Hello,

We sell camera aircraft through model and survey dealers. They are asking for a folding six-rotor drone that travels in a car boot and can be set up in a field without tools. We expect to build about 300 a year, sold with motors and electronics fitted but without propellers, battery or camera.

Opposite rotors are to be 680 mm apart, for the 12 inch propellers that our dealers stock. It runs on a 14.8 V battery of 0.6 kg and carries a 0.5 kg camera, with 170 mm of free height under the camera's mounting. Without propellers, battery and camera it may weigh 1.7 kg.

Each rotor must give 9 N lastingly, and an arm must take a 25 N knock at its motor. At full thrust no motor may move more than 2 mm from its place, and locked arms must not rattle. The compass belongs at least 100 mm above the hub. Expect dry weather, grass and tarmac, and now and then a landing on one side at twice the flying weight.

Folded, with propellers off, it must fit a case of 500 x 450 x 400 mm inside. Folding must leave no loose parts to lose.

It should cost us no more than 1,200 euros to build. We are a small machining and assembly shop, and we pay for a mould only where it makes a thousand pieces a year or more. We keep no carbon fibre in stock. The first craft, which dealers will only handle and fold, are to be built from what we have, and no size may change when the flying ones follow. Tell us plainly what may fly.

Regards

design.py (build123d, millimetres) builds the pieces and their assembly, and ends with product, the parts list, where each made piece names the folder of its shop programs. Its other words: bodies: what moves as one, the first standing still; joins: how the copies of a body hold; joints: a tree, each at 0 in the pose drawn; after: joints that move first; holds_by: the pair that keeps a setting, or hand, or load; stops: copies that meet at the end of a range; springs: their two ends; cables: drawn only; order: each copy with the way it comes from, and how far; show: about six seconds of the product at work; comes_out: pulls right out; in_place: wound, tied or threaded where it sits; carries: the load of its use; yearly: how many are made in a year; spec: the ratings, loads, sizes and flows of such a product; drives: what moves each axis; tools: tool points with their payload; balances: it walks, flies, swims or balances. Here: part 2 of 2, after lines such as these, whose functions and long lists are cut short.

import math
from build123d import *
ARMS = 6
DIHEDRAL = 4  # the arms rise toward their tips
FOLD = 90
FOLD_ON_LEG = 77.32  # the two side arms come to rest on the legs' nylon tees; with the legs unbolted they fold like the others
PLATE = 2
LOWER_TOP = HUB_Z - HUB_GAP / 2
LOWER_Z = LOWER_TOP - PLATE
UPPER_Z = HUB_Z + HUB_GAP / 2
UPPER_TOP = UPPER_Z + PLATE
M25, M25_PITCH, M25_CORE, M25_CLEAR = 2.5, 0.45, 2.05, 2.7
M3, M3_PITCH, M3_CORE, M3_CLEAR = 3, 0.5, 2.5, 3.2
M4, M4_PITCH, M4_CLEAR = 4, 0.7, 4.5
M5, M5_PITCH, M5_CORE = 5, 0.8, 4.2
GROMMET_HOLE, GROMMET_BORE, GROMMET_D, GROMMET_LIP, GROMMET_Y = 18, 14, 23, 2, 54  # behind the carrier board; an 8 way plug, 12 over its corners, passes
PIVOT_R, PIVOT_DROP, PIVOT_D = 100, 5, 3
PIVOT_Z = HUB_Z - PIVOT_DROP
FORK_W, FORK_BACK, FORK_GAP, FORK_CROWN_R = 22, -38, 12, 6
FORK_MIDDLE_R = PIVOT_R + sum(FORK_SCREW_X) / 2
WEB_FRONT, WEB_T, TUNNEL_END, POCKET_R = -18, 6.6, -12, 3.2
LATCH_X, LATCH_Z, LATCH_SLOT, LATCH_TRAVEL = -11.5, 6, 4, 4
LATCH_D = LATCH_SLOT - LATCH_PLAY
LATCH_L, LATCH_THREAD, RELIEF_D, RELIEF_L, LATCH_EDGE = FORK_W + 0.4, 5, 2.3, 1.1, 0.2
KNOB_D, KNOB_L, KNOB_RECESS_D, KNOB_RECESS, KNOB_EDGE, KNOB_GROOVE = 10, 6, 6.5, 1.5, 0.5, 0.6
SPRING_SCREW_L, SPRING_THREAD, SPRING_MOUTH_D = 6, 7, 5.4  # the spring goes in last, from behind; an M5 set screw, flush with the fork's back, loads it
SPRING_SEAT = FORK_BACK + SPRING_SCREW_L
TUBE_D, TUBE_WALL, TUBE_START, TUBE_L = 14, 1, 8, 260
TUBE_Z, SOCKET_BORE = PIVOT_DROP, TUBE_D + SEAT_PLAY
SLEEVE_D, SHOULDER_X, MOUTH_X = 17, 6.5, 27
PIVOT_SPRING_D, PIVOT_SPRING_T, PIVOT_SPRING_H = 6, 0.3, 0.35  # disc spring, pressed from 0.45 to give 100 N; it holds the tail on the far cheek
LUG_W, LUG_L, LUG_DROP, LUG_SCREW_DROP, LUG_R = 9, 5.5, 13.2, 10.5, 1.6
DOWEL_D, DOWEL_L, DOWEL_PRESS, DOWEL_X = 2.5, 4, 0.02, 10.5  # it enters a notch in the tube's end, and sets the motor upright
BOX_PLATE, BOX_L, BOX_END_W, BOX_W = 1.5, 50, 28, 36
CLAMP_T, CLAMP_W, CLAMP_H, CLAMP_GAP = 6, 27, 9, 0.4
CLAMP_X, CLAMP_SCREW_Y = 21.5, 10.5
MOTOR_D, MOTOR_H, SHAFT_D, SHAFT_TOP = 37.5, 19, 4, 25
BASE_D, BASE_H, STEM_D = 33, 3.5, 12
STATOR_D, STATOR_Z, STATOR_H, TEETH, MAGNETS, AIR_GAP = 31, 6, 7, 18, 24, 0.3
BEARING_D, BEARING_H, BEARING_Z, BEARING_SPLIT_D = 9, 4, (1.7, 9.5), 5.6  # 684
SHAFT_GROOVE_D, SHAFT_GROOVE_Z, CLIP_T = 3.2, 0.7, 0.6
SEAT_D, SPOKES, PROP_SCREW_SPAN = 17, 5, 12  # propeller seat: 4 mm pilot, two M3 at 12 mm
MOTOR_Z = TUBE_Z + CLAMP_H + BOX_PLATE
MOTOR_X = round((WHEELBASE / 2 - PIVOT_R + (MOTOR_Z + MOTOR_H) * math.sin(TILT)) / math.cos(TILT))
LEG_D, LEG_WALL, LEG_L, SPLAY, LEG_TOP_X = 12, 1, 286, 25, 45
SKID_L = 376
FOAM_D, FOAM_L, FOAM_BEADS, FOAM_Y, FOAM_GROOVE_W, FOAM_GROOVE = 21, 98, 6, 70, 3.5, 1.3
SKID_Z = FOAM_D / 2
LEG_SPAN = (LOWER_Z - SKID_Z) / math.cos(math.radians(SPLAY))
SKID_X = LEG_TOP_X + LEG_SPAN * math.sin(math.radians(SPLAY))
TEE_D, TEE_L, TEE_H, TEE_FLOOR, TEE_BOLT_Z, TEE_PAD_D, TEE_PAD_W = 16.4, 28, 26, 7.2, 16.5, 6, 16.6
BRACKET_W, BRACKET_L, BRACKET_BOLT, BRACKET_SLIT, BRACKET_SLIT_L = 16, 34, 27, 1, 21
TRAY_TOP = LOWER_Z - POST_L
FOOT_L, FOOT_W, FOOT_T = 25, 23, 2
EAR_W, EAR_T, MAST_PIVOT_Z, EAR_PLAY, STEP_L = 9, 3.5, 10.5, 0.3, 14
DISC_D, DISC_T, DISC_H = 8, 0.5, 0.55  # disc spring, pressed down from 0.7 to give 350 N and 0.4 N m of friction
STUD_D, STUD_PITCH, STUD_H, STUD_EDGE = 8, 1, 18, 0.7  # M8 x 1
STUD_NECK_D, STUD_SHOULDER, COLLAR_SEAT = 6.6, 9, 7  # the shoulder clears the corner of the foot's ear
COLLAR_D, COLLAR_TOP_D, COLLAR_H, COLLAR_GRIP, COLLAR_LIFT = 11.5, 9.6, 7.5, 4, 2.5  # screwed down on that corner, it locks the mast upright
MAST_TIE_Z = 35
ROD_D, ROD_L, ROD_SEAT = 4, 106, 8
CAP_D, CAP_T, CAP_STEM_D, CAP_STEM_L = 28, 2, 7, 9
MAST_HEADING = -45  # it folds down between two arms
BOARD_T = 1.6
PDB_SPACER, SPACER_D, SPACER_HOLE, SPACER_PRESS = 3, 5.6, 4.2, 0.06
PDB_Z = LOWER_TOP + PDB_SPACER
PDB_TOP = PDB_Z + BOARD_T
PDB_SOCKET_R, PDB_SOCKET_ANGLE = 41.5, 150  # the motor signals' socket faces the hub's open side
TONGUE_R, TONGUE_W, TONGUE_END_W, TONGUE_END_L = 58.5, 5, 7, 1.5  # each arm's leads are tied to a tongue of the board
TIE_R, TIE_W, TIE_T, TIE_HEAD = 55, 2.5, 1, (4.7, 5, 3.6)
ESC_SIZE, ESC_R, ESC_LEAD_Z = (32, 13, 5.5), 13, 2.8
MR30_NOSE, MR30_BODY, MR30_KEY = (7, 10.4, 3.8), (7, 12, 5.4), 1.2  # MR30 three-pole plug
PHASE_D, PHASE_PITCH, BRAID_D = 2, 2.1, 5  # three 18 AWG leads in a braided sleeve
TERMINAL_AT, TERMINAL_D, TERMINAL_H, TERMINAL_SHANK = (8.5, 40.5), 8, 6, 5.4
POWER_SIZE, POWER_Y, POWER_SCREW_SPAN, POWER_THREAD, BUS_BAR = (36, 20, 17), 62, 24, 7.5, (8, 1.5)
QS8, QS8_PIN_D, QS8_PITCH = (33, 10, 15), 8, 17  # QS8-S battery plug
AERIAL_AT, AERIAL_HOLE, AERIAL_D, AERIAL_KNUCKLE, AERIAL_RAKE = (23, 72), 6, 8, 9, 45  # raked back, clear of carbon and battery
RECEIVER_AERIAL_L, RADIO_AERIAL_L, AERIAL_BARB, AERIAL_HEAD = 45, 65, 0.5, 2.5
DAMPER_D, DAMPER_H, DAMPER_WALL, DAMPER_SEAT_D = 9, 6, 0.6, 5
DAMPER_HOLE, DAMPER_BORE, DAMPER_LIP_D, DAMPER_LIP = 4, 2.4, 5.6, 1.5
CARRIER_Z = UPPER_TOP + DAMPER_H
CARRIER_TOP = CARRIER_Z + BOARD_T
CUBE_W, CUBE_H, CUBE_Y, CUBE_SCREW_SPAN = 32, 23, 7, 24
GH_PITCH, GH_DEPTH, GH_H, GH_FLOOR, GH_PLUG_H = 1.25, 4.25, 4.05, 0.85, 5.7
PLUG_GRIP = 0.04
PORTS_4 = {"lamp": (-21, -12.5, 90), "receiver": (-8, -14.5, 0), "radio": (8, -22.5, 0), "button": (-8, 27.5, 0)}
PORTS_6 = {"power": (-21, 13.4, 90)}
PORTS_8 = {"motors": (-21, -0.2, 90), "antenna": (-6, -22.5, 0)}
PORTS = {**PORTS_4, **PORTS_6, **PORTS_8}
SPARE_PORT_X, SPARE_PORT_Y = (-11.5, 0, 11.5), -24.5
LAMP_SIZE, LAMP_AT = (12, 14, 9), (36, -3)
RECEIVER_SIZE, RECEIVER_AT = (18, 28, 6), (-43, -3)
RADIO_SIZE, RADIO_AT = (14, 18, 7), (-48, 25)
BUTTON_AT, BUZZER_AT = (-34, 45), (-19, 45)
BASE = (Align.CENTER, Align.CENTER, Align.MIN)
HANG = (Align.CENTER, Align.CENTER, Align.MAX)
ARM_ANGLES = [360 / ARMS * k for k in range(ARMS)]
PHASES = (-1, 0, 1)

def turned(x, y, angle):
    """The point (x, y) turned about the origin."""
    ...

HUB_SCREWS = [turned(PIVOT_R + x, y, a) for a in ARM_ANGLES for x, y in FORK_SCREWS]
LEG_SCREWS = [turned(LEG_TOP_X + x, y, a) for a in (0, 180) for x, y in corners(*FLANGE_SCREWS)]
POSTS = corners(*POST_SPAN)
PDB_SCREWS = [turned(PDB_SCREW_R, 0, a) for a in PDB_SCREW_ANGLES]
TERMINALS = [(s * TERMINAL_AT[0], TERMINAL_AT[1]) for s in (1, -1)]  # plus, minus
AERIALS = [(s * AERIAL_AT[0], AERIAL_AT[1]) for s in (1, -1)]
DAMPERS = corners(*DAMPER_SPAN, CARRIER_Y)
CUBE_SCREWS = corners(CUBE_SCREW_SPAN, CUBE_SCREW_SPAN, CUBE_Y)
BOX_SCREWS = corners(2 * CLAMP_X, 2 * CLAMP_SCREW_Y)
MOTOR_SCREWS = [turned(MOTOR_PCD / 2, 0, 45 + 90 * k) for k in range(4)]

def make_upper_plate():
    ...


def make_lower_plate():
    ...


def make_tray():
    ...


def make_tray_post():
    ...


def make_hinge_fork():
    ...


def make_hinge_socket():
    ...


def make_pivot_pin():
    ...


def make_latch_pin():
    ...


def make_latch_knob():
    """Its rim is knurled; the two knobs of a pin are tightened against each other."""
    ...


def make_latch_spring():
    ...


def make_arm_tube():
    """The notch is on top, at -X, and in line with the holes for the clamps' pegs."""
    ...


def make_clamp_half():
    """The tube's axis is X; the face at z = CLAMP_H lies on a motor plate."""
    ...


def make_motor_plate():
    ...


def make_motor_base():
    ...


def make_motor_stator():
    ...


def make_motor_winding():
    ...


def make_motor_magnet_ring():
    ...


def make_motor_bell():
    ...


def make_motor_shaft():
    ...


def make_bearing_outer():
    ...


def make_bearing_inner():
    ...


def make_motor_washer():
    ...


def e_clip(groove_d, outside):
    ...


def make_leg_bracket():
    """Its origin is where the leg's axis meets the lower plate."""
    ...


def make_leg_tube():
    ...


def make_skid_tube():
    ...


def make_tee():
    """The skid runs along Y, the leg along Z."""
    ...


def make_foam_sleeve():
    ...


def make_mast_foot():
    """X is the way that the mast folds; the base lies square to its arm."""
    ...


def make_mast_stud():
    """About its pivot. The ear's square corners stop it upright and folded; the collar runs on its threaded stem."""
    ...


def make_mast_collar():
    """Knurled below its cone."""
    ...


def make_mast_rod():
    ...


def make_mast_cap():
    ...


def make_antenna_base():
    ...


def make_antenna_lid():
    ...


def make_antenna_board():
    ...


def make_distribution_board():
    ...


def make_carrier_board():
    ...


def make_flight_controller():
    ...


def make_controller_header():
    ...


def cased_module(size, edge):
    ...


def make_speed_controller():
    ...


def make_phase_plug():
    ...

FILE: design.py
def make_power_module():
    """For flying craft only. It stands at (0, POWER_Y, LOWER_TOP) on two M2.5 x 8 screws; two M4 x 6 screws hold its bars on the terminals."""
    case, face = cased_module(POWER_SIZE, 2), Plane((0, POWER_SIZE[1] / 2, POWER_SIZE[2] / 2), x_dir=(1, 0, 0), z_dir=(0, 1, 0))
    with BuildPart() as module:
        add(case)
        with BuildSketch(face) as shroud:  # battery plug, keyed by two cut corners
            Rectangle(QS8[0], QS8[2])
            chamfer(shroud.vertices().group_by(Axis.X)[0], 4)
        extrude(amount=QS8[1])
        with BuildSketch(face.offset(1)) as room:
            Rectangle(QS8[0] - 2, QS8[2] - 2)
            chamfer(room.vertices().group_by(Axis.X)[0], 3.4)
            with GridLocations(QS8_PITCH, 0, 2, 1):
                Circle(QS8_PIN_D / 2, mode=Mode.SUBTRACT)
        extrude(amount=QS8[1], mode=Mode.SUBTRACT)
        with BuildSketch(Plane.XY.offset(PDB_TOP + TERMINAL_H - LOWER_TOP)):  # two copper bars lie on the board's terminals
            with Locations([(x, y - POWER_Y) for x, y in TERMINALS]):
                Circle(BUS_BAR[0] / 2)
                Rectangle(BUS_BAR[0], POWER_Y - TERMINAL_AT[1], align=(Align.CENTER, Align.MIN))
                Circle(M4_CLEAR / 2, mode=Mode.SUBTRACT)
        extrude(amount=BUS_BAR[1])
        with GridLocations(POWER_SCREW_SPAN, 0, 2, 1):
            Cylinder(M25 / 2, POWER_THREAD, align=BASE, mode=Mode.SUBTRACT)
    return module.part


def board_post(d, height, shank_d, thread):
    """A terminal or spacer that is tapped through; its shank stands in a board's hole, below z = 0."""
    with BuildPart() as post:
        Cylinder(d / 2, height, align=BASE)
        Cylinder(shank_d / 2, BOARD_T - 0.1, align=HANG)
        chamfer(post.edges().group_by(Axis.Z)[0], 0.2)
        Cylinder(thread / 2, 2 * (height + BOARD_T), mode=Mode.SUBTRACT)
    return post.part


def aerial(length):
    """A rubber whip that snaps into the lower plate from below; z = 0 is the plate's underside."""
    r = AERIAL_D / 2
    with BuildPart() as whip:
        with Locations((0, 0, -AERIAL_KNUCKLE)):
            Cylinder(r, AERIAL_KNUCKLE, align=BASE)
            Sphere(r + 0.5, rotation=(0, 0, 90))
        Cylinder(AERIAL_HOLE / 2, PLATE, align=BASE)
        with Locations((0, 0, PLATE)):
            Cone(AERIAL_HOLE / 2 + AERIAL_BARB, AERIAL_HOLE / 2 - AERIAL_BARB, AERIAL_HEAD, align=BASE)
        with Locations(Pos(0, 0, -AERIAL_KNUCKLE) * Rot(AERIAL_RAKE, 0, 0)):
            Cone(r - 1.5, r - 0.5, length, align=HANG)
        fillet(whip.faces().filter_by(GeomType.PLANE).sort_by(Axis.Z)[0].edges(), 1.5)
    return whip.part


def open_module(size):
    """A bare radio board on its tape pad, with a screening can and a socket."""
    w, l, h = size
    with BuildPart() as module:
        Box(w - 3, l - 3, 1.5, align=BASE)
        with Locations((0, 0, 1.5)):
            Box(w, l, 1.2, align=BASE)
        with Locations((0, l / 6, 2.7)):
            Box(w - 5, l / 2, 2.2, align=BASE)
        with Locations((0, -l / 2 + 3, 2.7)):
            Box(w - 5, 4, h - 2.7, align=BASE)
    return module.part


def make_arming_button():
    with BuildPart() as button:
        Cylinder(5, 6, align=BASE)
        Cylinder(3, 9, align=BASE)
        fillet(button.edges().group_by(Axis.Z)[-1], 1)
    return button.part


def make_buzzer():
    with BuildPart() as buzzer:
        Cylinder(6, 8.5, align=BASE)
        chamfer(buzzer.edges().group_by(Axis.Z)[-1], 0.5)
        with Locations((0, 0, 8.5)):
            Hole(1, 2)
    return buzzer.part


def plug_outline(pins, grip=0):
    with BuildSketch(Plane.XY.offset(GH_FLOOR)) as outline:
        Rectangle(GH_PITCH * pins + 1.2 + grip, 2.2 + grip)
        Rectangle(2, 1.7, align=(Align.CENTER, Align.MIN))  # the key
    return outline.sketch


def gh_socket(pins):
    room = plug_outline(pins)
    with BuildPart() as socket:
        Box(GH_PITCH * (pins - 1) + 4.5, GH_DEPTH, GH_H, align=BASE)
        extrude(room, amount=GH_H, mode=Mode.SUBTRACT)
    return socket.part


def gh_plug(pins):
    outline = plug_outline(pins, PLUG_GRIP)
    with BuildPart() as plug:
        extrude(outline, amount=GH_PLUG_H)
    return plug.part


def make_damper_ball():
    """z = 0 is the upper plate's top. A neck and a lip at each end snap into plate and board."""
    seat, ball, neck, bore, lip = DAMPER_SEAT_D / 2, DAMPER_D / 2, DAMPER_HOLE / 2, DAMPER_BORE / 2, DAMPER_LIP_D / 2
    low, high = -PLATE, DAMPER_H + BOARD_T
    with BuildPart() as damper:
        with BuildSketch(Plane.XZ):
            with BuildLine():
                ThreePointArc((seat, 0), (ball, DAMPER_H / 2), (seat, DAMPER_H))
                Polyline((seat, DAMPER_H), (neck, DAMPER_H), (neck, high), (lip, high), (neck - 0.2, high + DAMPER_LIP), (bore, high + DAMPER_LIP),
                         (bore, DAMPER_H - DAMPER_WALL), (seat - 0.1, DAMPER_H - DAMPER_WALL))
                ThreePointArc((seat - 0.1, DAMPER_H - DAMPER_WALL), (ball - DAMPER_WALL, DAMPER_H / 2), (seat - 0.1, DAMPER_WALL))
                Polyline((seat - 0.1, DAMPER_WALL), (bore, DAMPER_WALL), (bore, low - DAMPER_LIP), (neck - 0.2, low - DAMPER_LIP), (lip, low), (neck, low), (neck, 0), (seat, 0))
            make_face()
        revolve()
    return damper.part


# ---------------------------------------------------------------- standard parts
def make_grommet():
    with BuildPart() as grommet:
        with Locations((0, 0, -GROMMET_LIP), (0, 0, PLATE)):
            Cylinder(GROMMET_D / 2, GROMMET_LIP, align=BASE)
        fillet(grommet.edges().filter_by(GeomType.CIRCLE), 0.8)
        Cylinder(GROMMET_HOLE / 2, PLATE, align=BASE)
        Cylinder(GROMMET_BORE / 2, GROMMET_D, mode=Mode.SUBTRACT)
    return grommet.part


def cable_tie(width, height, lead_d):
    """Closed round a carrier, which lies below y = 0, and a lead that lies on it, along Z. The carrier is round if it is as high as wide."""
    with BuildSketch() as held:
        with Locations((0, -height / 2)):
            if width == height:
                Circle(width / 2)
            else:
                Rectangle(width, height)
    with BuildSketch() as inside:
        add(held.sketch)
        with Locations((0, lead_d / 2)):
            Circle(lead_d / 2)
        reach = (width - lead_d) / (height + lead_d)  # sine of the strap's slope between the two
        low = (width / 2 * math.sqrt(1 - reach ** 2), width / 2 * reach - height / 2)
        high = (lead_d / 2 * math.sqrt(1 - reach ** 2), lead_d / 2 * (1 + reach))
        Polygon(low, high, (-high[0], high[1]), (-low[0], low[1]), align=None)
    with BuildPart() as tie:
        with BuildSketch():
            offset(inside.sketch, TIE_T)
            add(inside.sketch, mode=Mode.SUBTRACT)
        extrude(amount=TIE_W / 2, both=True)
        with Locations((0, lead_d + TIE_T / 2, 0)):
            Box(TIE_HEAD[1], TIE_HEAD[2], TIE_HEAD[0], align=(Align.CENTER, Align.MIN, Align.CENTER))
    return tie.part


def set_screw(d, length, key):
    with BuildPart() as part:
        Cylinder(d / 2, length, align=HANG)
        chamfer(part.edges().group_by(Axis.Z)[0], 0.12 * d)
        with BuildSketch():
            RegularPolygon(key / 2, 6, major_radius=False)
        extrude(amount=-0.4 * length, mode=Mode.SUBTRACT)
    return part.part


def make_dowel():
    with BuildPart() as dowel:
        Cylinder(DOWEL_D / 2, DOWEL_L, align=BASE)
        chamfer(dowel.edges().filter_by(GeomType.CIRCLE), DOWEL_D / 10)
    return dowel.part


def disc_spring(d, thickness, height):
    with BuildPart() as disc:
        with BuildSketch(Plane.XZ):
            Polygon((d / 2, 0), (d / 2, thickness), (M3_CLEAR / 2, height), (M3_CLEAR / 2, height - thickness), align=None)
        revolve()
    return disc.part


def screw(d, length, button=False):
    head_d, head_h, key = {(2.5, False): (4.5, 2.5, 2), (3, False): (5.5, 3, 2.5), (2.5, True): (4.7, 1.4, 1.5), (3, True): (5.7, 1.65, 2), (4, True): (7.6, 2.2, 2.5)}[d, button]
    with BuildPart() as part:
        Cylinder(head_d / 2, head_h, align=BASE)
        fillet(part.edges().group_by(Axis.Z)[-1], head_h - 0.25 if button else 0.25)
        Cylinder(d / 2, length, align=HANG)
        chamfer(part.edges().group_by(Axis.Z)[0], 0.12 * d)
        with BuildSketch(Plane.XY.offset(head_h)):
            RegularPolygon(key / 2, 6, major_radius=False)
        extrude(amount=-0.6 * head_h, mode=Mode.SUBTRACT)
    return part.part


def hexagon(d, flats, height, collar=0):
    with BuildPart() as part:
        with BuildSketch():
            RegularPolygon(flats / 2, 6, major_radius=False)
        extrude(amount=height)
        if collar:
            Cylinder(flats / 2 - 0.2, height + collar, align=BASE)
        Cylinder(d / 2, height + collar, align=BASE, mode=Mode.SUBTRACT)
    return part.part


# ---------------------------------------------------------------- places
FLIP, TO_X, TO_Y, TO_MINUS_Y = Rot(180, 0, 0), Rot(0, 90, 0), Rot(-90, 0, 0), Rot(90, 0, 0)
SIDES = (TO_Y, TO_MINUS_Y)
HINGES = [Rot(0, 0, a) * Pos(PIVOT_R, 0, PIVOT_Z) for a in ARM_ANGLES]
ARM_PLACES = [h * Rot(0, -DIHEDRAL, 0) for h in HINGES]
LATCHES = [h * Pos(LATCH_X, 0, LATCH_Z) for h in HINGES]
BOXES = [a * Pos(MOTOR_X, 0, TUBE_Z) for a in ARM_PLACES]
MOTORS = [a * Pos(MOTOR_X, 0, MOTOR_Z) for a in ARM_PLACES]
LEGS = [Rot(0, 0, a) * Pos(SKID_X, 0, SKID_Z) * Rot(0, -SPLAY, 0) for a in (0, 180)]
LEG_BOLTS = [leg * place for leg in LEGS for place in (Pos(0, 0, TEE_BOLT_Z) * TO_X, Pos(0, 0, LEG_SPAN - BRACKET_BOLT) * TO_MINUS_Y)]
LEG_GRIPS = (TEE_PAD_W, BRACKET_W) * 2
MAST_ARM = 3  # the mast shares the four upper screws of the left hinge
MAST_FOOT = Rot(0, 0, ARM_ANGLES[MAST_ARM]) * Pos(FORK_MIDDLE_R, 0, UPPER_TOP) * Rot(0, 0, MAST_HEADING)
MAST = MAST_FOOT * Pos(0, 0, MAST_PIVOT_Z)
MAST_CAP = MAST * Pos(0, 0, STUD_H + ROD_L - 2 * ROD_SEAT)
ANTENNA = MAST_CAP * Pos(0, 0, CAP_STEM_L + CAP_T)
FOOT_HOLES = HUB_SCREWS[4 * MAST_ARM:4 * MAST_ARM + 4]
SOCKETS_4, SOCKETS_6, SOCKETS_8 = [[Pos(x, y, CARRIER_TOP) * Rot(0, 0, a) for x, y, a in ports.values()] for ports in (PORTS_4, PORTS_6, PORTS_8)]
SIGNAL_SOCKET = Rot(0, 0, PDB_SOCKET_ANGLE) * Pos(PDB_SOCKET_R, 0, PDB_TOP + GH_DEPTH / 2) * TO_X * Rot(0, 0, 90)
SPOKES_ON_BOARD = [Rot(0, 0, a) * Pos(0, 0, PDB_TOP) for a in ARM_ANGLES]
MAST_LEAD_D = 2.4

if __name__ == "__main__":
    fork, socket, pivot, latch_pin, knob, spring = make_hinge_fork(), make_hinge_socket(), make_pivot_pin(), make_latch_pin(), make_latch_knob(), make_latch_spring()
    arm_tube, clamp, motor_plate, post = make_arm_tube(), make_clamp_half(), make_motor_plate(), make_tray_post()
    base, stator, winding, magnets, bell, shaft = make_motor_base(), make_motor_stator(), make_motor_winding(), make_motor_magnet_ring(), make_motor_bell(), make_motor_shaft()
    outer, inner, washer, motor_clip = make_bearing_outer(), make_bearing_inner(), make_motor_washer(), e_clip(SHAFT_GROOVE_D, 7)
    bracket, leg_tube, skid, tee, foam = make_leg_bracket(), make_leg_tube(), make_skid_tube(), make_tee(), make_foam_sleeve()
    esc, phase_plug, damper, lead_tie = make_speed_controller(), make_phase_plug(), make_damper_ball(), cable_tie(TONGUE_W, BOARD_T, BRAID_D)
    socket_4, socket_8, plug_4, plug_8 = gh_socket(4), gh_socket(8), gh_plug(4), gh_plug(8)
    short, longer, lug_screw, box_screw = screw(M25, 6, True), screw(M25, 8, True), screw(M25, 8), screw(M25, 25)
    motor_screw, leg_bolt, spring_screw = screw(M3, 5, True), screw(M25, 20, True), set_screw(M5, SPRING_SCREW_L, 2.5)
    lock_nut, dowel, pivot_spring = hexagon(M25, 5, 2, 0.75), make_dowel(), disc_spring(PIVOT_SPRING_D, PIVOT_SPRING_T, PIVOT_SPRING_H)
    spacer, terminal = board_post(SPACER_D, PDB_SPACER, SPACER_HOLE + SPACER_PRESS, M25), board_post(TERMINAL_D, TERMINAL_H, TERMINAL_SHANK, M4)
    assembly = Compound(children=[
        Pos(0, 0, LOWER_Z) * make_lower_plate(),  # Lower plate-1
        Pos(0, 0, UPPER_Z) * make_upper_plate(),  # Upper plate-1
        *[Pos(x, y, LOWER_Z) * FLIP * short for x, y in HUB_SCREWS],  # Lower hub screw
        *[Pos(x, y, UPPER_TOP) * short for x, y in HUB_SCREWS if (x, y) not in FOOT_HOLES],  # Upper hub screw
        *[h * fork for h in HINGES],  # Hinge fork
        *[a * socket for a in ARM_PLACES],  # Hinge socket
        *[h * side * Pos(0, 0, -FORK_W / 2) * pivot for h in HINGES for side in SIDES],  # Pivot pin
        *[h * Pos(0, -FORK_GAP / 2, 0) * TO_Y * pivot_spring for h in HINGES],  # Pivot spring
        *[a * Pos(DOWEL_X, 0, TUBE_Z + SLEEVE_D / 2 - DOWEL_L) * dowel for a in ARM_PLACES],  # Socket dowel
        *[p * TO_Y * latch_pin for p in LATCHES],  # Latch pin
        *[p * side * Pos(0, 0, LATCH_L / 2) * knob for p in LATCHES for side in SIDES],  # Latch knob
        *[h * Pos(SPRING_SEAT, 0, LATCH_Z) * TO_X * spring for h in HINGES],  # Latch spring
        *[h * Pos(FORK_BACK, 0, LATCH_Z) * Rot(0, -90, 0) * spring_screw for h in HINGES],  # Spring screw
        *[a * Pos(MOUTH_X - LUG_L / 2, -LUG_W / 2, TUBE_Z - LUG_SCREW_DROP) * TO_MINUS_Y * lug_screw for a in ARM_PLACES],  # Lug screw
        *[a * Pos(TUBE_START, 0, TUBE_Z) * TO_X * arm_tube for a in ARM_PLACES],  # Arm tube
        *[b * Pos(s * CLAMP_X, 0, 0) * Rot(turn, 0, 0) * clamp for b in BOXES for turn in (0, 180) for s in (-1, 1)],  # Clamp half
        *[b * Pos(0, 0, z) * motor_plate for b in BOXES for z in (CLAMP_H, -CLAMP_H - BOX_PLATE)],  # Motor plate
        *[b * Pos(x, y, CLAMP_H + BOX_PLATE) * box_screw for b in BOXES for x, y in BOX_SCREWS],  # Box screw
        *[b * Pos(x, y, -CLAMP_H - BOX_PLATE) * FLIP * lock_nut for b in BOXES for x, y in BOX_SCREWS],  # Box nut
        *[m * Pos(x, y, -BOX_PLATE) * FLIP * motor_screw for m in MOTORS for x, y in MOTOR_SCREWS],  # Motor screw
        *[m * base for m in MOTORS],  # Motor base
        *[m * stator for m in MOTORS],  # Motor stator
        *[m * winding for m in MOTORS],  # Motor winding
        *[m * Pos(0, 0, z) * outer for m in MOTORS for z in BEARING_Z],  # Motor bearing outer ring
        *[m * Pos(0, 0, z) * inner for m in MOTORS for z in BEARING_Z],  # Motor bearing inner ring
        *[m * shaft for m in MOTORS],  # Motor shaft
        *[m * bell for m in MOTORS],  # Motor bell
        *[m * magnets for m in MOTORS],  # Motor magnet ring
        *[m * washer for m in MOTORS],  # Motor washer
        *[m * Pos(0, 0, SHAFT_GROOVE_Z) * motor_clip for m in MOTORS],  # Motor clip
        *[Rot(0, 0, a) * Pos(LEG_TOP_X, 0, LOWER_Z) * bracket for a in (0, 180)],  # Leg bracket
        *[Pos(x, y, LOWER_TOP) * short for x, y in LEG_SCREWS],  # Bracket screw
        *[leg * Pos(0, 0, TEE_FLOOR) * leg_tube for leg in LEGS],  # Leg tube
        *[leg * tee for leg in LEGS],  # Tee
        *[leg * Pos(0, -SKID_L / 2, 0) * TO_Y * skid for leg in LEGS],  # Skid tube
        *[leg * side * Pos(0, 0, FOAM_Y) * foam for leg in LEGS for side in SIDES],  # Foam sleeve
        *[p * Pos(0, 0, grip / 2) * leg_bolt for p, grip in zip(LEG_BOLTS, LEG_GRIPS)],  # Leg bolt
        *[p * Pos(0, 0, -grip / 2) * FLIP * lock_nut for p, grip in zip(LEG_BOLTS, LEG_GRIPS)],  # Leg nut
        *[Pos(x, y, TRAY_TOP) * post for x, y in POSTS],  # Tray post
        Pos(0, 0, TRAY_TOP - PLATE) * make_tray(),  # Tray-1
        *[Pos(x, y, 0) * end * short for end in (Pos(0, 0, LOWER_TOP), Pos(0, 0, TRAY_TOP - PLATE) * FLIP) for x, y in POSTS],  # Post screw
        Pos(0, 0, PDB_Z) * make_distribution_board(),  # Distribution board-1
        *[p * Pos(ESC_R, 0, 0) * esc for p in SPOKES_ON_BOARD],  # Speed controller
        *[p * Pos(ESC_R + ESC_SIZE[0], 0, 0) * phase_plug for p in SPOKES_ON_BOARD],  # Phase plug
        *[p * Pos(TIE_R, 0, 0) * TO_X * Rot(0, 0, 90) * lead_tie for p in SPOKES_ON_BOARD],  # Lead tie
        *[Pos(x, y, PDB_Z) * FLIP * spacer for x, y in PDB_SCREWS],  # Board spacer
        *[Pos(x, y, LOWER_Z) * FLIP * short for x, y in PDB_SCREWS],  # Spacer screw
        *[Pos(x, y, PDB_TOP) * terminal for x, y in TERMINALS],  # Power terminal
        SIGNAL_SOCKET * socket_8,  # Signal socket-1
        Pos(*AERIALS[0], LOWER_Z) * aerial(RECEIVER_AERIAL_L),  # Receiver aerial-1
        Pos(*AERIALS[1], LOWER_Z) * aerial(RADIO_AERIAL_L),  # Telemetry aerial-1
        *[Pos(x, y, UPPER_TOP) * damper for x, y in DAMPERS],  # Damper rubber
        Pos(0, 0, CARRIER_Z) * make_carrier_board(),  # Carrier board-1
        Pos(0, GROMMET_Y, UPPER_Z) * make_grommet(),  # Grommet-1
        Pos(0, CUBE_Y, CARRIER_TOP) * make_controller_header(),  # Controller header-1
        Pos(0, CUBE_Y, CARRIER_TOP) * make_flight_controller(),  # Flight controller-1
        *[Pos(x, y, CARRIER_Z) * FLIP * short for x, y in CUBE_SCREWS],  # Controller screw
        *[p * socket_4 for p in SOCKETS_4],  # Socket 4 way
        SOCKETS_6[0] * gh_socket(6),  # Socket 6 way-1
        *[p * socket_8 for p in SOCKETS_8],  # Socket 8 way
        *[Pos(x, SPARE_PORT_Y + GH_H / 2, CARRIER_Z - GH_DEPTH / 2) * TO_MINUS_Y * socket_4 for x in SPARE_PORT_X],  # Side socket
        *[p * plug_4 for p in SOCKETS_4],  # Plug 4 way
        *[p * plug_8 for p in [*SOCKETS_8, SIGNAL_SOCKET]],  # Plug 8 way
        Pos(*LAMP_AT, UPPER_TOP) * cased_module(LAMP_SIZE, 1.5),  # Status lamp-1
        Pos(*RECEIVER_AT, UPPER_TOP) * open_module(RECEIVER_SIZE),  # Radio receiver-1
        Pos(*RADIO_AT, UPPER_TOP) * open_module(RADIO_SIZE),  # Telemetry radio-1
        Pos(*BUTTON_AT, UPPER_TOP) * make_arming_button(),  # Arming button-1
        Pos(*BUZZER_AT, UPPER_TOP) * make_buzzer(),  # Buzzer-1
        MAST_FOOT * make_mast_foot(),  # Mast foot-1
        *[Pos(x, y, UPPER_TOP + FOOT_T) * longer for x, y in FOOT_HOLES],  # Foot screw
        MAST * make_mast_stud(),  # Mast stud-1
        MAST * Pos(0, 0, COLLAR_SEAT) * make_mast_collar(),  # Mast collar-1
        MAST * TO_MINUS_Y * Pos(0, 0, EAR_T) * disc_spring(DISC_D, DISC_T, DISC_H),  # Mast disc spring-1
        MAST * TO_MINUS_Y * Pos(0, 0, EAR_T + DISC_H) * screw(M3, 12, True),  # Mast screw-1
        MAST * TO_Y * Pos(0, 0, EAR_T) * hexagon(M3, 5.5, 2.4, 1.6),  # Mast nut-1
        MAST * Pos(0, 0, STUD_H - ROD_SEAT) * make_mast_rod(),  # Mast rod-1
        MAST * Pos(-ROD_D / 2, 0, MAST_TIE_Z) * Rot(0, 0, 90) * cable_tie(ROD_D, ROD_D, MAST_LEAD_D),  # Mast tie-1
        MAST_CAP * make_mast_cap(),  # Mast cap-1
        ANTENNA * make_antenna_base(),  # Antenna base-1
        ANTENNA * make_antenna_board(),  # Antenna board-1
        ANTENNA * make_antenna_lid(),  # Antenna lid-1
    ])


# ---------------------------------------------------------------- product
def at(place, x=0, y=0, z=0):
    return [round(v, 3) for v in (place * Pos(x, y, z)).position]


def way(place, x, y, z):
    return [round(v, 5) for v in ((place * Pos(x, y, z)).position - place.position).normalized()]


def copies(piece, count, group=0):
    """The copies of a piece that belong to one arm, leg or end."""
    return [f"{piece}-{group * count + i + 1}" for i in range(count)]


def made(folder, material, finish, **more):
    return {"folder": folder, "material": material, "finish": finish, **more}


def unit(name, material, finish, grams, **more):
    return {"bought": name, "material": material, "finish": finish, "grams": grams, **more}


def threads(d, pitch, spans, male=False):
    return [{"male": male, "d": d, "pitch": pitch, "from": list(a), "to": list(b)} for a, b in spans]


def put(names, direction, travel):
    return {"put": [names] if isinstance(names, str) else names, "from": list(direction), "travel": travel}


UP, DOWN = (0, 0, 1), (0, 0, -1)
HERE = Location()
CARBON = "phenolic laminate"
CARBON_SHEET = "3K twill carbon-epoxy sheet, plies at 0, 45 and 90 deg, 45 GPa"
CARBON_TUBE = "roll-wrapped carbon-epoxy tube, 3K twill on lengthwise plies, 70 GPa, outside ground to h9"
POWER_MODULE = "power module 14.8 V 110 A, 180 A peak, with QS8-S anti-spark plug, two copper bars, current sensor and 5.2 V 3 A regulator"  # for craft in carbon only
ALUMINIUM, HARD_ALUMINIUM, PIN_STEEL = "aluminium 6061-T6", "aluminium 7075-T6", "stainless steel 420"
CARBON_LOOK, TUBE_LOOK, BLACK = "#2a2b2c plastic", "#38393b plastic", "black anodised"
MOTOR = "brushless outrunner motor 3107, 620 KV, 14.8 V, 20 A peak, shaft 4, with two 684ZZ bearings"
GNSS = "GNSS antenna and compass module, 50 mm, 5 V 0.2 W"
GH_SOCKET, GH_PLUG = "JST GH socket {}B-GHS, 1 A a pin", "JST GH plug GHR-{}V-S, 1 A a pin"
TIE = unit("cable tie 2.5 x 100, nylon, 80 N", "pa66", "black plastic", 0.15, flexible=True)
SHORT_SCREW = {"bought": "ISO7380 M2.5x6", "finish": "stainless steel"}
STATOR_PARTS = [("Motor base", 1), ("Motor stator", 1), ("Motor winding", 1), ("Motor bearing outer ring", 2)]
ROTOR_PARTS = [("Motor bell", 1), ("Motor magnet ring", 1), ("Motor shaft", 1), ("Motor bearing inner ring", 2), ("Motor washer", 1), ("Motor clip", 1)]
ARM_PARTS = [("Hinge socket", 1), ("Socket dowel", 1), ("Lug screw", 1), ("Arm tube", 1), ("Clamp half", 4), ("Motor plate", 2), ("Box screw", 4), ("Box nut", 4), ("Motor screw", 4)]
ANTENNA_PARTS = ["Antenna base-1", "Antenna board-1", "Antenna lid-1"]
MODULES = ["Status lamp-1", "Radio receiver-1", "Telemetry radio-1", "Arming button-1", "Buzzer-1"]
TOP_SOCKETS = copies("Socket 4 way", len(PORTS_4)) + copies("Socket 6 way", len(PORTS_6)) + copies("Socket 8 way", len(PORTS_8))
TOP_PLUGS = copies("Plug 4 way", len(PORTS_4)) + copies("Plug 8 way", len(PORTS_8))  # the "power" port's plug comes with the power module
WHIPS = ["Receiver aerial-1", "Telemetry aerial-1"]
COLLAR_TURNS, COLLAR_OFF = (360 * lift / STUD_PITCH for lift in (COLLAR_LIFT, STUD_H - COLLAR_SEAT))  # off its thread, it stays captive on the rod
NUMBERS = range(1, ARMS + 1)
FOLDS = [FOLD_ON_LEG if a % 180 == 0 else FOLD for a in ARM_ANGLES]


def of_arm(parts, k):
    return [name for piece, count in parts for name in copies(piece, count, k)]


def arm_steps(k):
    """One arm, built aside: its hinge, its motor on its plate, and the box on the tube."""
    n, hinge, arm = k + 1, HINGES[k], ARM_PLACES[k]
    back, left, right = way(hinge, -1, 0, 0), way(hinge, 0, 1, 0), way(hinge, 0, -1, 0)
    up, down = way(arm, 0, 0, 1), way(arm, 0, 0, -1)
    pivots, knobs, clamps, plates = copies("Pivot pin", 2, k), copies("Latch knob", 2, k), copies("Clamp half", 4, k), copies("Motor plate", 2, k)
    return [
        {"group": f"tail {n}", "steps": [{"put": [f"Hinge socket-{n}"]}, put(f"Pivot spring-{n}", right, 5)]},  # grease keeps the spring in its seat
        {"group": f"hinge {n}", "steps": [
            {"put": [f"Hinge fork-{n}"]}, put(f"@tail {n}", up, 30), put(pivots[0], right, 12), put(pivots[1], left, 12), put(f"Socket dowel-{n}", up, 8),
            put(f"Latch pin-{n}", left, 35), put(knobs[0], left, 10), put(knobs[1], right, 10), put(f"Latch spring-{n}", back, 30), put(f"Spring screw-{n}", back, 10)]},
        {"group": f"motor {n}", "steps": [
            {"put": [plates[0]]}, put(of_arm(STATOR_PARTS + ROTOR_PARTS, k), up, 15), put(copies("Motor screw", 4, k), down, 10)]},
        {"group": f"arm {n}", "steps": [
            {"put": [plates[1]]}, put(clamps[2:], up, 15), put(f"Arm tube-{n}", up, 15), put(clamps[:2], up, 15), put(f"@motor {n}", up, 15),
            put(copies("Box screw", 4, k), up, 30), put(copies("Box nut", 4, k), down, 10),
            put(f"@hinge {n}", way(arm, -1, 0, 0), 25), put(f"Lug screw-{n}", right, 15)]},
    ]


def leg_steps(k):
    n, leg = k + 1, LEGS[k]
    up, fore, aft = way(leg, 0, 0, 1), way(leg, 0, 1, 0), way(leg, 0, -1, 0)
    foams, bolts, nuts = copies("Foam sleeve", 2, k), copies("Leg bolt", 2, k), copies("Leg nut", 2, k)
    return {"group": f"leg {n}", "steps": [
        {"put": [f"Skid tube-{n}"]}, put(f"Tee-{n}", fore, 210), put(foams[0], fore, 125), put(foams[1], aft, 125),
        put(f"Leg tube-{n}", up, 25), put(bolts[0], way(leg, 1, 0, 0), 25), put(nuts[0], way(leg, -1, 0, 0), 10),
        put(f"Leg bracket-{n}", up, 30), put(bolts[1], aft, 25), put(nuts[1], fore, 10)]}


def cable(d, colour, *points):
    """Each point is (body, place, position, direction) in that place's coordinates."""
    return {"d": d, "finish": f"{colour} rubber", "through": [[body, at(place, *p), way(place, *v)] for body, place, p, v in points]}


def hub_cable(d, colour, *points):
    return cable(d, colour, *[("hub", HERE, p, v) for p, v in points])


def wires(colours, *points):
    """Single wires side by side, at the plug's pitch."""
    def beside(p, v, side):
        x, y = turned(0, side, -90 if v in (UP, DOWN) else math.degrees(math.atan2(v[1], v[0])))
        return (p[0] + x, p[1] + y, p[2]), v
    return [hub_cable(1, colour, *[beside(p, v, (k - (len(colours) - 1) / 2) * GH_PITCH) for p, v in points]) for k, colour in enumerate(colours)]


def plug_top(name):
    x, y, _ = PORTS[name]
    return (x, y, CARRIER_TOP + GH_FLOOR + GH_PLUG_H), DOWN


def arm_cables(k):
    """Three phase leads from their plug to the motor, sleeved as far as the tube. They cross the hinge at its axis: folded, they bend at R12 and are as long as before."""
    hinge, arm, body, spoke = HINGES[k], ARM_PLACES[k], f"arm {k + 1}", SPOKES_ON_BOARD[k]
    loop_x, loop_r, motor_z = MOTOR_X + 22.5, 6.7, MOTOR_Z + 2.2
    bundle = [("hub", spoke, ESC_R + ESC_SIZE[0] + MR30_BODY[0], ESC_LEAD_Z, 0), ("hub", spoke, TONGUE_R - 1, BRAID_D / 2, -0.15), ("hub", hinge, FORK_BACK + 4, -0.2, 0),
              ("hub", hinge, TUNNEL_END, 0, 0.1), (body, arm, DOWEL_X + 3, TUBE_Z, 0), (body, arm, MOUTH_X + 10, TUBE_Z, 0)]
    through = lambda y, z: [(on, place, (x, y, middle + z), (1, 0, rise)) for on, place, x, middle, rise in bundle]
    phases = []
    for i in PHASES:
        y = i * PHASE_PITCH
        phases.append(cable(PHASE_D, "black", *through(*turned(0, PHASE_D / math.sqrt(3), -120 * i)),
                            (body, arm, (MOTOR_X, y, motor_z - 2 * loop_r), (1, 0, 0)),
                            (body, arm, (loop_x, y, motor_z - 2 * loop_r), (1, 0, 0)),
                            (body, arm, (loop_x + loop_r, y, motor_z - loop_r), (0, 0, 1)),
                            (body, arm, (loop_x, y, motor_z), (-1, 0, 0)),
                            (body, arm, (MOTOR_X + BASE_D / 2, y, motor_z), (-1, 0, 0))))
    return phases + [cable(BRAID_D, "black", *through(0, 0))]

def aerial_cables():
    """A thin coaxial lead from each radio, through the grommet, to its aerial."""
    deck, under = UPPER_TOP, UPPER_Z - GROMMET_LIP - 1.5
    starts = [[((RECEIVER_AT[0] + 7.5, RECEIVER_AT[1] + 11, deck + 2.7), UP), ((-33, 16, deck + 7), (0.1, 1, 0)), ((-25, 34, deck + 13), (1, 0.6, 0)), ((-5, 44, deck + 12), (1, 0.8, -0.3))],
              [((RADIO_AT[0] + 5.8, RADIO_AT[1] + 7, deck + 2.7), UP), ((-36, 36, deck + 11), (1, 0.5, 0.3)), ((-14, 51, deck + 13), (1, 0.4, -0.1))]]
    return [hub_cable(1.13, "grey", *start, ((x / 12, GROMMET_Y + 1, deck + 2), DOWN), ((x / 12, GROMMET_Y + 1, under + 4), DOWN), ((x / 5, GROMMET_Y + 4, under), (x, 20, 0)),
                      ((x * 0.75, y - 4, under), (x, 16, 0)), ((x, y, under - 7), DOWN), ((x, y, LOWER_TOP + AERIAL_HEAD), DOWN)) for start, (x, y) in zip(starts, AERIALS)]


def signal_cables():
    top, deck, under = plug_top("motors")[0][2], UPPER_TOP, UPPER_Z - GROMMET_LIP - 2
    mx, my, _ = PORTS["motors"]
    end = GH_FLOOR + GH_PLUG_H
    return [
        cable(1.5, "yellow", ("hub", SIGNAL_SOCKET, (0, 0, end), UP), ("hub", SIGNAL_SOCKET, (-2, 5.5, end + 5.5), (-0.4, 1, 0)),
              *[("hub", HERE, p, v) for p, v in (((-41, 35, under), (1, 0.8, 0)), ((-9, GROMMET_Y - 4, under), (1, 0.1, 0)), ((-3.5, GROMMET_Y - 3.5, under + 5), UP),
                                                 ((-3.5, GROMMET_Y - 3.5, deck + 6), UP), ((-20, 34, top + 5), (-0.7, -0.7, 0.2)), ((mx - 6, 16, top + 8), (0, -1, 0)),
                                                 ((mx - 2, my + 4, top + 6), (0.5, -1, -0.5)), plug_top("motors"))]),
        hub_cable(2.4, "white", ((LAMP_AT[0], LAMP_AT[1] - LAMP_SIZE[1] / 2, deck + 4), (0, -1, 0)), ((16, -35, deck + 2.5), (-1, -0.15, 0)), ((-18, -35, deck + 3), (-1, 0.15, 0.05)),
                  ((-42, -22, deck + 9), (-0.5, 0.5, 0.6)), ((-38, -13, top + 6), (0.8, 0.35, 0.5)), ((-29, PORTS["lamp"][1], top + 8.5), (1, 0, 0)), plug_top("lamp")),
        *wires(("red", "green", "black"), ((RECEIVER_AT[0] + 4, RECEIVER_AT[1] - RECEIVER_SIZE[1] / 2 + 3, deck + RECEIVER_SIZE[2]), UP), ((-30, -16, top + 3.5), (1, -0.1, 0.3)), ((-14, -15.5, top + 6.5), (1, 0.1, 0)), plug_top("receiver")),
        *wires(("red", "orange", "white", "black"), ((RADIO_AT[0], RADIO_AT[1] - RADIO_SIZE[1] / 2 + 3, deck + RADIO_SIZE[2]), UP), ((-38, 10, top + 9), (0.7, -0.7, 0.1)), ((-20, -12, top + 13), (0.8, -0.6, 0)),
               ((0, -20, top + 10), (1, -0.3, -0.3)), plug_top("radio")),
        hub_cable(1.2, "red", ((BUTTON_AT[0], BUTTON_AT[1] - 5, deck + 4), (0, -1, 0)), ((-29, 34, deck + 10), (0.5, -0.3, 1)), ((-15, 29.5, top + 5.5), (1, -0.3, 0)),
                  ((PORTS_4["button"][0] - 1.2, PORTS_4["button"][1], top), DOWN)),
        hub_cable(1.2, "blue", ((BUZZER_AT[0] + 6, BUZZER_AT[1], deck + 4), (1, 0, 0)), ((-7, 41, deck + 11), (0.1, -0.4, 1)), ((-6.8, 33, top + 5.5), (0, -1, 0)),
                  ((PORTS_4["button"][0] + 1.2, PORTS_4["button"][1], top), DOWN)),
        cable(MAST_LEAD_D, "white", ("mast", ANTENNA, (6, 15, 0), DOWN), ("mast", ANTENNA, (2, 4, -32), DOWN), ("mast", MAST, (-2, 4.5, 62), (-0.08, 0, -1)),
              ("mast", MAST, (-(ROD_D + MAST_LEAD_D) / 2, 0, MAST_TIE_Z + 3), DOWN), ("mast", MAST, (-(ROD_D + MAST_LEAD_D) / 2, 0, MAST_TIE_Z - 3), DOWN),
              ("mast", MAST, (-4, 8, 17), (0.1, 0.4, -1)), ("hub", MAST, (-4, 12, 0), (-0.5, 0.3, -0.8)),  # past the collar and beside the pivot, then in a slack loop for the fold
              ("hub", HERE, (-71, -24, deck + 5), (1, -0.3, 0)), ("hub", HERE, (-52, -26, deck + 10), (1, -0.1, 0.3)), ("hub", HERE, (-30, -28, top + 4), (1, 0.1, 0.4)),
              ("hub", HERE, (-14, -23.5, top + 8.5), (1, 0.2, 0)), ("hub", HERE, *plug_top("antenna"))),
    ]


product = {
    "name": "Folding carbon hexacopter 680",
    "yearly": 300,
    "balances": True,
    "pieces": {
        "Lower plate": made("lower_plate", CARBON, CARBON_LOOK),
        "Upper plate": made("upper_plate", CARBON, CARBON_LOOK),
        "Tray": made("tray", CARBON, CARBON_LOOK),
        "Motor plate": made("motor_plate", CARBON, CARBON_LOOK),
        "Arm tube": made("arm_tube", CARBON, TUBE_LOOK),
        "Leg tube": made("leg_tube", CARBON, TUBE_LOOK),
        "Skid tube": made("skid_tube", CARBON, TUBE_LOOK),
        "Hinge fork": made("hinge_fork", HARD_ALUMINIUM, BLACK),
        "Hinge socket": made("hinge_socket", HARD_ALUMINIUM, BLACK),
        "Pivot pin": made("pivot_pin", PIN_STEEL, "stainless steel"),
        "Latch pin": made("latch_pin", PIN_STEEL, "stainless steel", threads=threads(M3, M3_PITCH, [((0, 0, s * (LATCH_L / 2 + RELIEF_L)), (0, 0, s * (LATCH_L / 2 + LATCH_THREAD))) for s in (-1, 1)], True)),
        "Latch knob": made("latch_knob", ALUMINIUM, "red anodised", threads=threads(M3, M3_PITCH, [((0, 0, 0), (0, 0, KNOB_L - KNOB_RECESS))])),
        "Latch spring": made("latch_spring", "stainless steel 304", "stainless steel"),
        "Clamp half": made("clamp_half", "PA6-GF30", "black plastic"),
        "Leg bracket": made("leg_bracket", ALUMINIUM, BLACK),
        "Tee": made("tee", "PA12", "black plastic"),
        "Foam sleeve": made("foam_sleeve", "foam", "black foam", inside="#c8202c plastic"),
        "Tray post": made("tray_post", ALUMINIUM, BLACK),
        "Mast foot": made("mast_foot", ALUMINIUM, BLACK),
        "Mast stud": made("mast_stud", ALUMINIUM, BLACK, threads=threads(STUD_D, STUD_PITCH, [((0, 0, STUD_SHOULDER), (0, 0, STUD_H))], True)),
        "Mast collar": made("mast_collar", ALUMINIUM, BLACK, threads=threads(STUD_D, STUD_PITCH, [((0, 0, 0), (0, 0, COLLAR_H))])),
        "Mast rod": made("mast_rod", HARD_ALUMINIUM, "aluminium"),
        "Mast cap": made("mast_cap", ALUMINIUM, BLACK),
        "Distribution board": made("distribution_board", "FR4", "blue plastic"),
        "Carrier board": made("carrier_board", "FR4", "#14301c plastic"),
        "Motor base": unit(MOTOR, "aluminium 7075", "aluminium", 7.5, threads=threads(M3, M3_PITCH, [((x, y, 0), (x, y, BASE_H)) for x, y in MOTOR_SCREWS])),
        "Motor stator": unit(MOTOR, "silicon steel", "grey steel", 17),
        "Motor winding": unit(MOTOR, "copper", "copper", 15),
        "Motor bearing outer ring": unit(MOTOR, "bearing steel", "steel", 0.7),
        "Motor bearing inner ring": unit(MOTOR, "bearing steel", "steel", 0.3),
        "Motor shaft": unit(MOTOR, "hardened stainless steel", "steel", 2.4),
        "Motor bell": unit(MOTOR, "aluminium 7075", "aluminium", 4, threads=threads(M3, M3_PITCH, [((s * PROP_SCREW_SPAN / 2, 0, MOTOR_H), (s * PROP_SCREW_SPAN / 2, 0, MOTOR_H - 4)) for s in (-1, 1)])),
        "Motor magnet ring": unit(MOTOR, "steel and neodymium magnets", "black paint", 18),
        "Motor washer": unit(MOTOR, "brass", "brass", 0.05),
        "Motor clip": unit(MOTOR, "spring steel", "blackened steel", 0.1),
        "Speed controller": unit("brushless speed controller module 30 A, 14.8 V, with finned heat sink, solder pins and MR30 socket", "circuit board and aluminium", "black anodised", 10),
        "Phase plug": unit("MR30 three-pole plug, 15 A, 30 A peak", "PA and gilt brass", "yellow plastic", 1.2),
        "Power terminal": unit("solder-in power terminal M4, 8 x 6, tinned brass, 120 A", "brass", "tin", 2.1, threads=threads(M4, M4_PITCH, [((0, 0, TERMINAL_H), (0, 0, 0.1 - BOARD_T))])),
        "Flight controller": unit("flight controller module with cushioned gyros, accelerometers and barometer, 5 V 2 W", "aluminium case", "aluminium", 30,
                                  threads=threads(M25, M25_PITCH, [((x, y - CUBE_Y, 0), (x, y - CUBE_Y, 6)) for x, y in CUBE_SCREWS])),
        "Controller header": unit("pin header 2x15, 1.27 mm pitch, straight, surface mount, 1 A", "PBT and gilt brass", "black plastic", 0.3),
        "Antenna base": unit(GNSS, "ABS", "white plastic", 3),
        "Antenna board": unit(GNSS, "circuit board and ceramic", "green plastic", 16),
        "Antenna lid": unit(GNSS, "ABS", "black plastic", 3),
        "Status lamp": unit("RGB status lamp module, I2C, 5 V 0.2 W", "PC", "white plastic", 2),
        "Radio receiver": unit("2.4 GHz SBUS radio receiver, 5 V 0.3 W, with U.FL aerial socket", "circuit board", "#1c3f24 plastic", 4),
        "Telemetry radio": unit("915 MHz telemetry radio module, 5 V 0.5 W, with U.FL aerial socket", "circuit board", "#c9d2cb plastic", 3),
        "Receiver aerial": unit("2.4 GHz snap-in rubber whip aerial, with coaxial lead and U.FL plug", "rubber", "black rubber", 3),
        "Telemetry aerial": unit("915 MHz snap-in rubber whip aerial, with coaxial lead and U.FL plug", "rubber", "black rubber", 4),
        "Arming button": unit("arming push button, 3.3 V 20 mA, with leads", "PC", "red plastic", 1.5),
        "Buzzer": unit("magnetic buzzer 12 mm, 5 V 30 mA, with leads", "PBT", "black plastic", 2),
        **{f"Socket {pins} way": unit(GH_SOCKET.format(f"BM0{pins}"), "PA9T", "#ece6d2 plastic", grams) for pins, grams in ((4, 0.15), (6, 0.2), (8, 0.25))},
        "Side socket": unit(GH_SOCKET.format("SM04"), "PA9T", "#ece6d2 plastic", 0.15),
        "Signal socket": unit(GH_SOCKET.format("SM08"), "PA9T", "#ece6d2 plastic", 0.25),
        **{f"Plug {pins} way": unit(GH_PLUG.format(f"0{pins}"), "PBT", "white plastic", grams) for pins, grams in ((4, 0.1), (8, 0.2))},
        "Damper rubber": unit("hollow snap-in damping ball 9 x 6, for 4 mm holes, 30 Shore A, 0.5 N/mm", "silicone", "black rubber", 0.2, flexible=True),
        "Board spacer": unit("broaching standoff for circuit boards M2.5 x 3, tapped through", "stainless steel", "stainless steel", 0.55,
                             threads=threads(M25, M25_PITCH, [((0, 0, PDB_SPACER), (0, 0, 0.1 - BOARD_T))])),
        "Lead tie": TIE,
        "Mast tie": TIE,
        **{name: SHORT_SCREW for name in ("Lower hub screw", "Upper hub screw", "Bracket screw", "Post screw", "Spacer screw", "Controller screw")},
        "Foot screw": {"bought": "ISO7380 M2.5x8", "finish": "stainless steel"},
        "Lug screw": {"bought": "ISO4762 M2.5x8", "finish": "blackened steel"},
        "Box screw": {"bought": "ISO4762 M2.5x25", "finish": "blackened steel"},
        "Box nut": {"bought": "ISO10511 M2.5", "finish": "blackened steel"},
        "Motor screw": {"bought": "ISO7380 M3x5", "finish": "blackened steel"},
        "Leg bolt": {"bought": "ISO7380 M2.5x20", "finish": "blackened steel"},
        "Leg nut": {"bought": "ISO10511 M2.5", "finish": "blackened steel"},
        "Spring screw": {"bought": "ISO4026 M5x6", "finish": "stainless steel"},
        "Socket dowel": {"bought": "ISO2338 2.5x4", "finish": "blackened steel"},
        "Mast screw": {"bought": "ISO7380 M3x12", "finish": "stainless steel"},
        "Mast nut": {"bought": "ISO10511 M3", "finish": "stainless steel"},
        "Mast disc spring": unit("disc spring 8 x 3.2 x 0.5, 350 N, stainless", "stainless spring steel", "stainless steel", 0.17, flexible=True),
        "Pivot spring": unit("disc spring 6 x 3.2 x 0.3, 100 N, stainless", "stainless spring steel", "stainless steel", 0.05, flexible=True),
        "Grommet": unit("rubber grommet for an 18 mm hole, 18 x 14, 2 mm panel", "rubber", "black rubber", 1.5, flexible=True),
    },
    "bodies": {
        "hub": ["Lower plate-1"],
        **{f"arm {k + 1}": of_arm(ARM_PARTS + STATOR_PARTS, k) for k in range(ARMS)},
        **{f"rotor {k + 1}": of_arm(ROTOR_PARTS, k) for k in range(ARMS)},
        **{f"latch {k + 1}": of_arm([("Latch pin", 1), ("Latch knob", 2)], k) for k in range(ARMS)},
        "mast": ["Mast stud-1", "Mast rod-1", "Mast cap-1", "Mast tie-1", *ANTENNA_PARTS],
        "mast collar": ["Mast collar-1"],
    },
    # Every thread in metal without a nylon-insert nut, the latch knobs' too but not the mast collar's, is set with medium thread locker.
    # Pivots, latch slots and ledges get a film of PTFE grease. The mast is bonded in a jig, with the compass's arrow to the nose.
    "joins": [
        *[[f"Arm tube-{n}", f"Hinge socket-{n}", "clamp"] for n in NUMBERS],
        *[[half, f"Arm tube-{k + 1}", "clamp"] for k in range(ARMS) for half in copies("Clamp half", 4, k)],
        *[[pin, f"Hinge fork-{k + 1}", "press"] for k in range(ARMS) for pin in copies("Pivot pin", 2, k)],
        *[[f"Socket dowel-{n}", f"Hinge socket-{n}", "press"] for n in NUMBERS],
        *[[name, "Distribution board-1", "solder"] for name in copies("Speed controller", ARMS) + copies("Power terminal", 2) + ["Signal socket-1"]],
        *[[spacer, "Distribution board-1", "press"] for spacer in copies("Board spacer", 4)],
        *[[f"Phase plug-{n}", f"Speed controller-{n}", "press"] for n in NUMBERS],
        *[[f"Lead tie-{n}", "Distribution board-1", "tie"] for n in NUMBERS], ["Mast tie-1", "Mast rod-1", "tie"],
        *[[ball, plate, "snap"] for ball in copies("Damper rubber", 4) for plate in ("Upper plate-1", "Carrier board-1")],
        *[[whip, "Lower plate-1", "snap"] for whip in WHIPS],
        *[[module, "Upper plate-1", "glue"] for module in MODULES],  # double-sided foam tape
        ["Grommet-1", "Upper plate-1", "snap"],
        *[[f"{name} tube-{n}", f"Tee-{n}", "glue"] for n in (1, 2) for name in ("Skid", "Leg")],
        *[[foam, f"Skid tube-{k + 1}", "press"] for k in range(2) for foam in copies("Foam sleeve", 2, k)],
        ["Mast rod-1", "Mast stud-1", "glue"], ["Mast cap-1", "Mast rod-1", "glue"],
        ["Antenna base-1", "Mast cap-1", "glue"],  # double-sided foam tape
        *[[name, "Carrier board-1", "solder"] for name in TOP_SOCKETS + copies("Side socket", len(SPARE_PORT_X)) + ["Controller header-1"]],
        *[[plug, plug.replace("Plug", "Socket"), "press"] for plug in TOP_PLUGS], ["Plug 8 way-3", "Signal socket-1", "press"],
    ],
    "joints": [
        *[{"name": f"latch {k + 1}", "type": "slide", "on": "hub", "moves": f"latch {k + 1}", "at": at(LATCHES[k]), "axis": way(LATCHES[k], -1, 0, 0), "range": [0, LATCH_TRAVEL]} for k in range(ARMS)],
        # The latch holds an arm at 0 only; it is let down by hand, and folded it stays by its weight and the pivot spring's friction, while the pin rests at its slots' outer end
        *[{"name": f"fold {k + 1}", "type": "hinge", "on": "hub", "moves": f"arm {k + 1}", "at": at(HINGES[k]), "axis": way(HINGES[k], 0, 1, 0), "range": [0, FOLDS[k]],
           "after": {f"latch {k + 1}": LATCH_TRAVEL}, "holds_by": [f"Latch pin-{k + 1}", f"Hinge socket-{k + 1}"]} for k in range(ARMS)],
        *[{"name": f"rotor {k + 1}", "type": "hinge", "on": f"arm {k + 1}", "moves": f"rotor {k + 1}", "at": at(MOTORS[k], z=STATOR_Z), "axis": way(MOTORS[k], *UP)} for k in range(ARMS)],
        {"name": "mast fold", "type": "hinge", "on": "hub", "moves": "mast", "at": at(MAST), "axis": way(MAST, 0, 1, 0), "range": [0, 90],
         "after": {"mast collar": COLLAR_TURNS}, "holds_by": ["Mast disc spring-1", "Mast stud-1"]},
        {"name": "mast collar", "type": "screw", "on": "mast", "moves": "mast collar", "at": at(MAST, z=STUD_SHOULDER), "axis": UP, "pitch": STUD_PITCH, "range": [0, COLLAR_OFF], "comes_out": True},
    ],
    "stops": [
        *[{"joint": f"latch {n}", "at": end, "between": [f"Latch pin-{n}", f"{piece}-{n}"]} for n in NUMBERS for end, piece in ((0, "Hinge socket"), (LATCH_TRAVEL, "Hinge fork"))],
        *[{"joint": f"fold {n}", "at": end, "between": [f"Hinge socket-{n}", f"Hinge fork-{n}"]} for n, fold in zip(NUMBERS, FOLDS) for end in (0, FOLD) if end <= fold],
        *[{"joint": f"fold {k + 1}", "at": FOLD_ON_LEG, "between": [copies("Motor plate", 2, k)[1], f"Tee-{leg}"]} for leg, k in ((1, 0), (2, ARMS // 2))],
        *[{"joint": "mast fold", "at": end, "between": ["Mast stud-1", "Mast foot-1"]} for end in (0, 90)],
        {"joint": "mast collar", "at": 0, "between": ["Mast collar-1", "Mast foot-1"]},
    ],
    "springs": [{"copy": f"Latch spring-{k + 1}", "from": ["hub", at(HINGES[k], SPRING_SEAT, 0, LATCH_Z)], "to": [f"latch {k + 1}", at(LATCHES[k], -LATCH_D / 2)]} for k in range(ARMS)],
    # 620 rpm/V gives 0.0154 N m/A: 12 A steady, 20 A peak, 9,200 rpm unloaded at 14.8 V
    "drives": [{"joint": f"rotor {n}", "by": [f"Motor stator-{n}", f"Motor magnet ring-{n}"], "rated": 0.18, "peak": 0.3, "speed": 55000, "brake": False} for n in NUMBERS],
    "tools": [{"on": "Tray-1", "at": [0, 0, TRAY_TOP], "payload_kg": 1.1}],  # battery 0.6 kg, camera 0.5 kg
    "carries": [{"on": ["Tray-1"], "newtons": 22}],  # battery and camera in a full-thrust climb, at 2 g
    # Supply of the flying craft; the first craft, in phenolic, have no power module and so no live rail.
    # Rail VBAT, 14.8 V, 20 A in hover, 72 A steady, 120 A peak: battery on the tray -> QS8-S plug of the power module (110 A, 180 A peak) -> two copper bars
    #   -> M4 terminals of the distribution board -> the pins of each 30 A speed controller -> MR30 plug -> 18 AWG phase leads through fork, socket and tube -> motor. No brakes or encoders.
    # Rail 5 V, 2 A: 3 A regulator of the power module -> black lead -> two pins a pole of the "power" port -> controller module, and four port regulators.
    # Four port rails, 5 V, 0.3 A each, one from each regulator: receiver; antenna; telemetry, lamp and buzzer; the three spare ports.
    # Rail 3.3 V, 0.1 A: regulator on the carrier -> bus pull-ups, power lamp and, through 1 kOhm, the arming button.
    # Motor signals: "motors" port -> yellow lead, through the grommet -> side socket of the distribution board -> a track to each speed controller.
    # Antenna and compass: white lead down the mast -> "antenna" port. Status lamp: white lead round the nose -> "lamp" port.
    # Radio receiver: three wires -> "receiver" port. Telemetry: four wires -> "radio" port. Arming button, red, and buzzer, blue -> "button" port.
    # Aerials: a grey coaxial lead from the 2.4 GHz receiver, and one from the 915 MHz telemetry radio, to the whips under the tail.
    # Stop: the arming button and the radio's kill switch make the controller end all six motor signals; pulling the battery plug cuts the supply.
    # Protection: a shorted port rail is held under 1 A by its regulator, which then shuts off on heat; the others run on. The controller's supply and VBAT have no fuse, which would drop the craft; it lands on a low-voltage reading.
    "cables": [c for k in range(ARMS) for c in arm_cables(k)] + signal_cables() + aerial_cables(),
    # On the bench, each arm's leads are threaded through tube and hinge, sleeved and soldered into their plug; both boards are soldered by machine.
    # In the hub every lead only plugs in. The yellow lead and the aerials' come up through the grommet as the deck goes on, and in flying craft the power module's black lead.
    "order": [
        *[step for k in range(ARMS) for step in arm_steps(k)],
        *[leg_steps(k) for k in range(2)],
        {"group": "distribution", "steps": [
            {"put": ["Distribution board-1"]}, put(copies("Board spacer", 4), DOWN, 10), put(copies("Speed controller", ARMS) + copies("Power terminal", 2) + ["Signal socket-1"], UP, 10)]},
        {"group": "controller", "steps": [
            {"put": ["Carrier board-1"]}, put(TOP_SOCKETS, UP, 10), put(copies("Side socket", len(SPARE_PORT_X)), DOWN, 10),
            put("Controller header-1", UP, 10), put("Flight controller-1", UP, 10), put(copies("Controller screw", 4), DOWN, 10)]},
        {"group": "deck", "steps": [
            {"put": ["Upper plate-1"]}, put("Grommet-1", UP, 10), put(copies("Damper rubber", 4), UP, 10), put("@controller", UP, 15), put(MODULES, UP, 15)]},
        {"group": "mast", "steps": [{"put": ["Mast stud-1"]}, put("Mast collar-1", UP, 15), put("Mast rod-1", UP, 15), put("Mast cap-1", UP, 15), put(ANTENNA_PARTS, UP, 10)]},
        {"put": ["Lower plate-1"]},
        *[step for k in range(ARMS) for step in (put(f"@arm {k + 1}", UP, 30), put(copies("Lower hub screw", 4, k), DOWN, 10))],
        *[step for k in range(2) for step in (put(f"@leg {k + 1}", DOWN, 15), put(copies("Bracket screw", 4, k), UP, 25))],
        put(copies("Tray post", 4), DOWN, 10), put(copies("Post screw", 4), UP, 25), put("Tray-1", DOWN, 10), put(copies("Post screw", 4, 1), DOWN, 10),
        put("@distribution", UP, 30), put(copies("Spacer screw", 4), DOWN, 10),
        *[{"put": [f"Phase plug-{k + 1}"], "path": [[*turned(MR30_NOSE[0] + 0.5, 0, a), 0], [0, 0, 25]]} for k, a in enumerate(ARM_ANGLES)],
        {"put": copies("Lead tie", ARMS), "in_place": "tied"}, put("Plug 8 way-3", way(SIGNAL_SOCKET, *UP), 8), put(WHIPS, DOWN, 10),
        put("@deck", UP, 15), put(copies("Upper hub screw", 4 * ARMS - 4), UP, 10), put("Mast foot-1", UP, 15), put(copies("Foot screw", 4), UP, 15),
        put("@mast", UP, 20), put("Mast disc spring-1", way(MAST, 0, -1, 0), 5), put("Mast screw-1", way(MAST, 0, -1, 0), 14), put("Mast nut-1", way(MAST, 0, 1, 0), 6),
        put(TOP_PLUGS, UP, 10), {"put": ["Mast tie-1"], "in_place": "tied"},
    ],
    "show": [
        {"move": {f"rotor {n}": 1440 * (-1) ** n for n in NUMBERS}, "seconds": 2.2, "steady": True},
        {"move": {"mast collar": COLLAR_TURNS, **{f"latch {n}": LATCH_TRAVEL for n in NUMBERS}}, "seconds": 0.5},
        {"move": {"mast fold": 90, **{f"fold {n}": fold for n, fold in zip(NUMBERS, FOLDS)}}, "seconds": 1.6},
        {"move": {"mast fold": 0, **{f"fold {n}": 0 for n in NUMBERS}}, "seconds": 1.6},
        {"move": {"mast collar": 0, **{f"latch {n}": 0 for n in NUMBERS}}, "seconds": 0.5},
    ],
    "spec": {
        "grams": 1460,  # 1,500 with the power module
        "volts": 14.8,
        "loads": [{"on": f"Motor bell-{n}", "newtons": newtons, "way": way(MOTORS[n - 1], *UP), "at": at(MOTORS[n - 1], z=MOTOR_H)}
                  for n, newtons in ((1, 9), (2, 25))],  # full thrust, lasting; the 6 N m that a locked hinge holds in a knock
    },
}
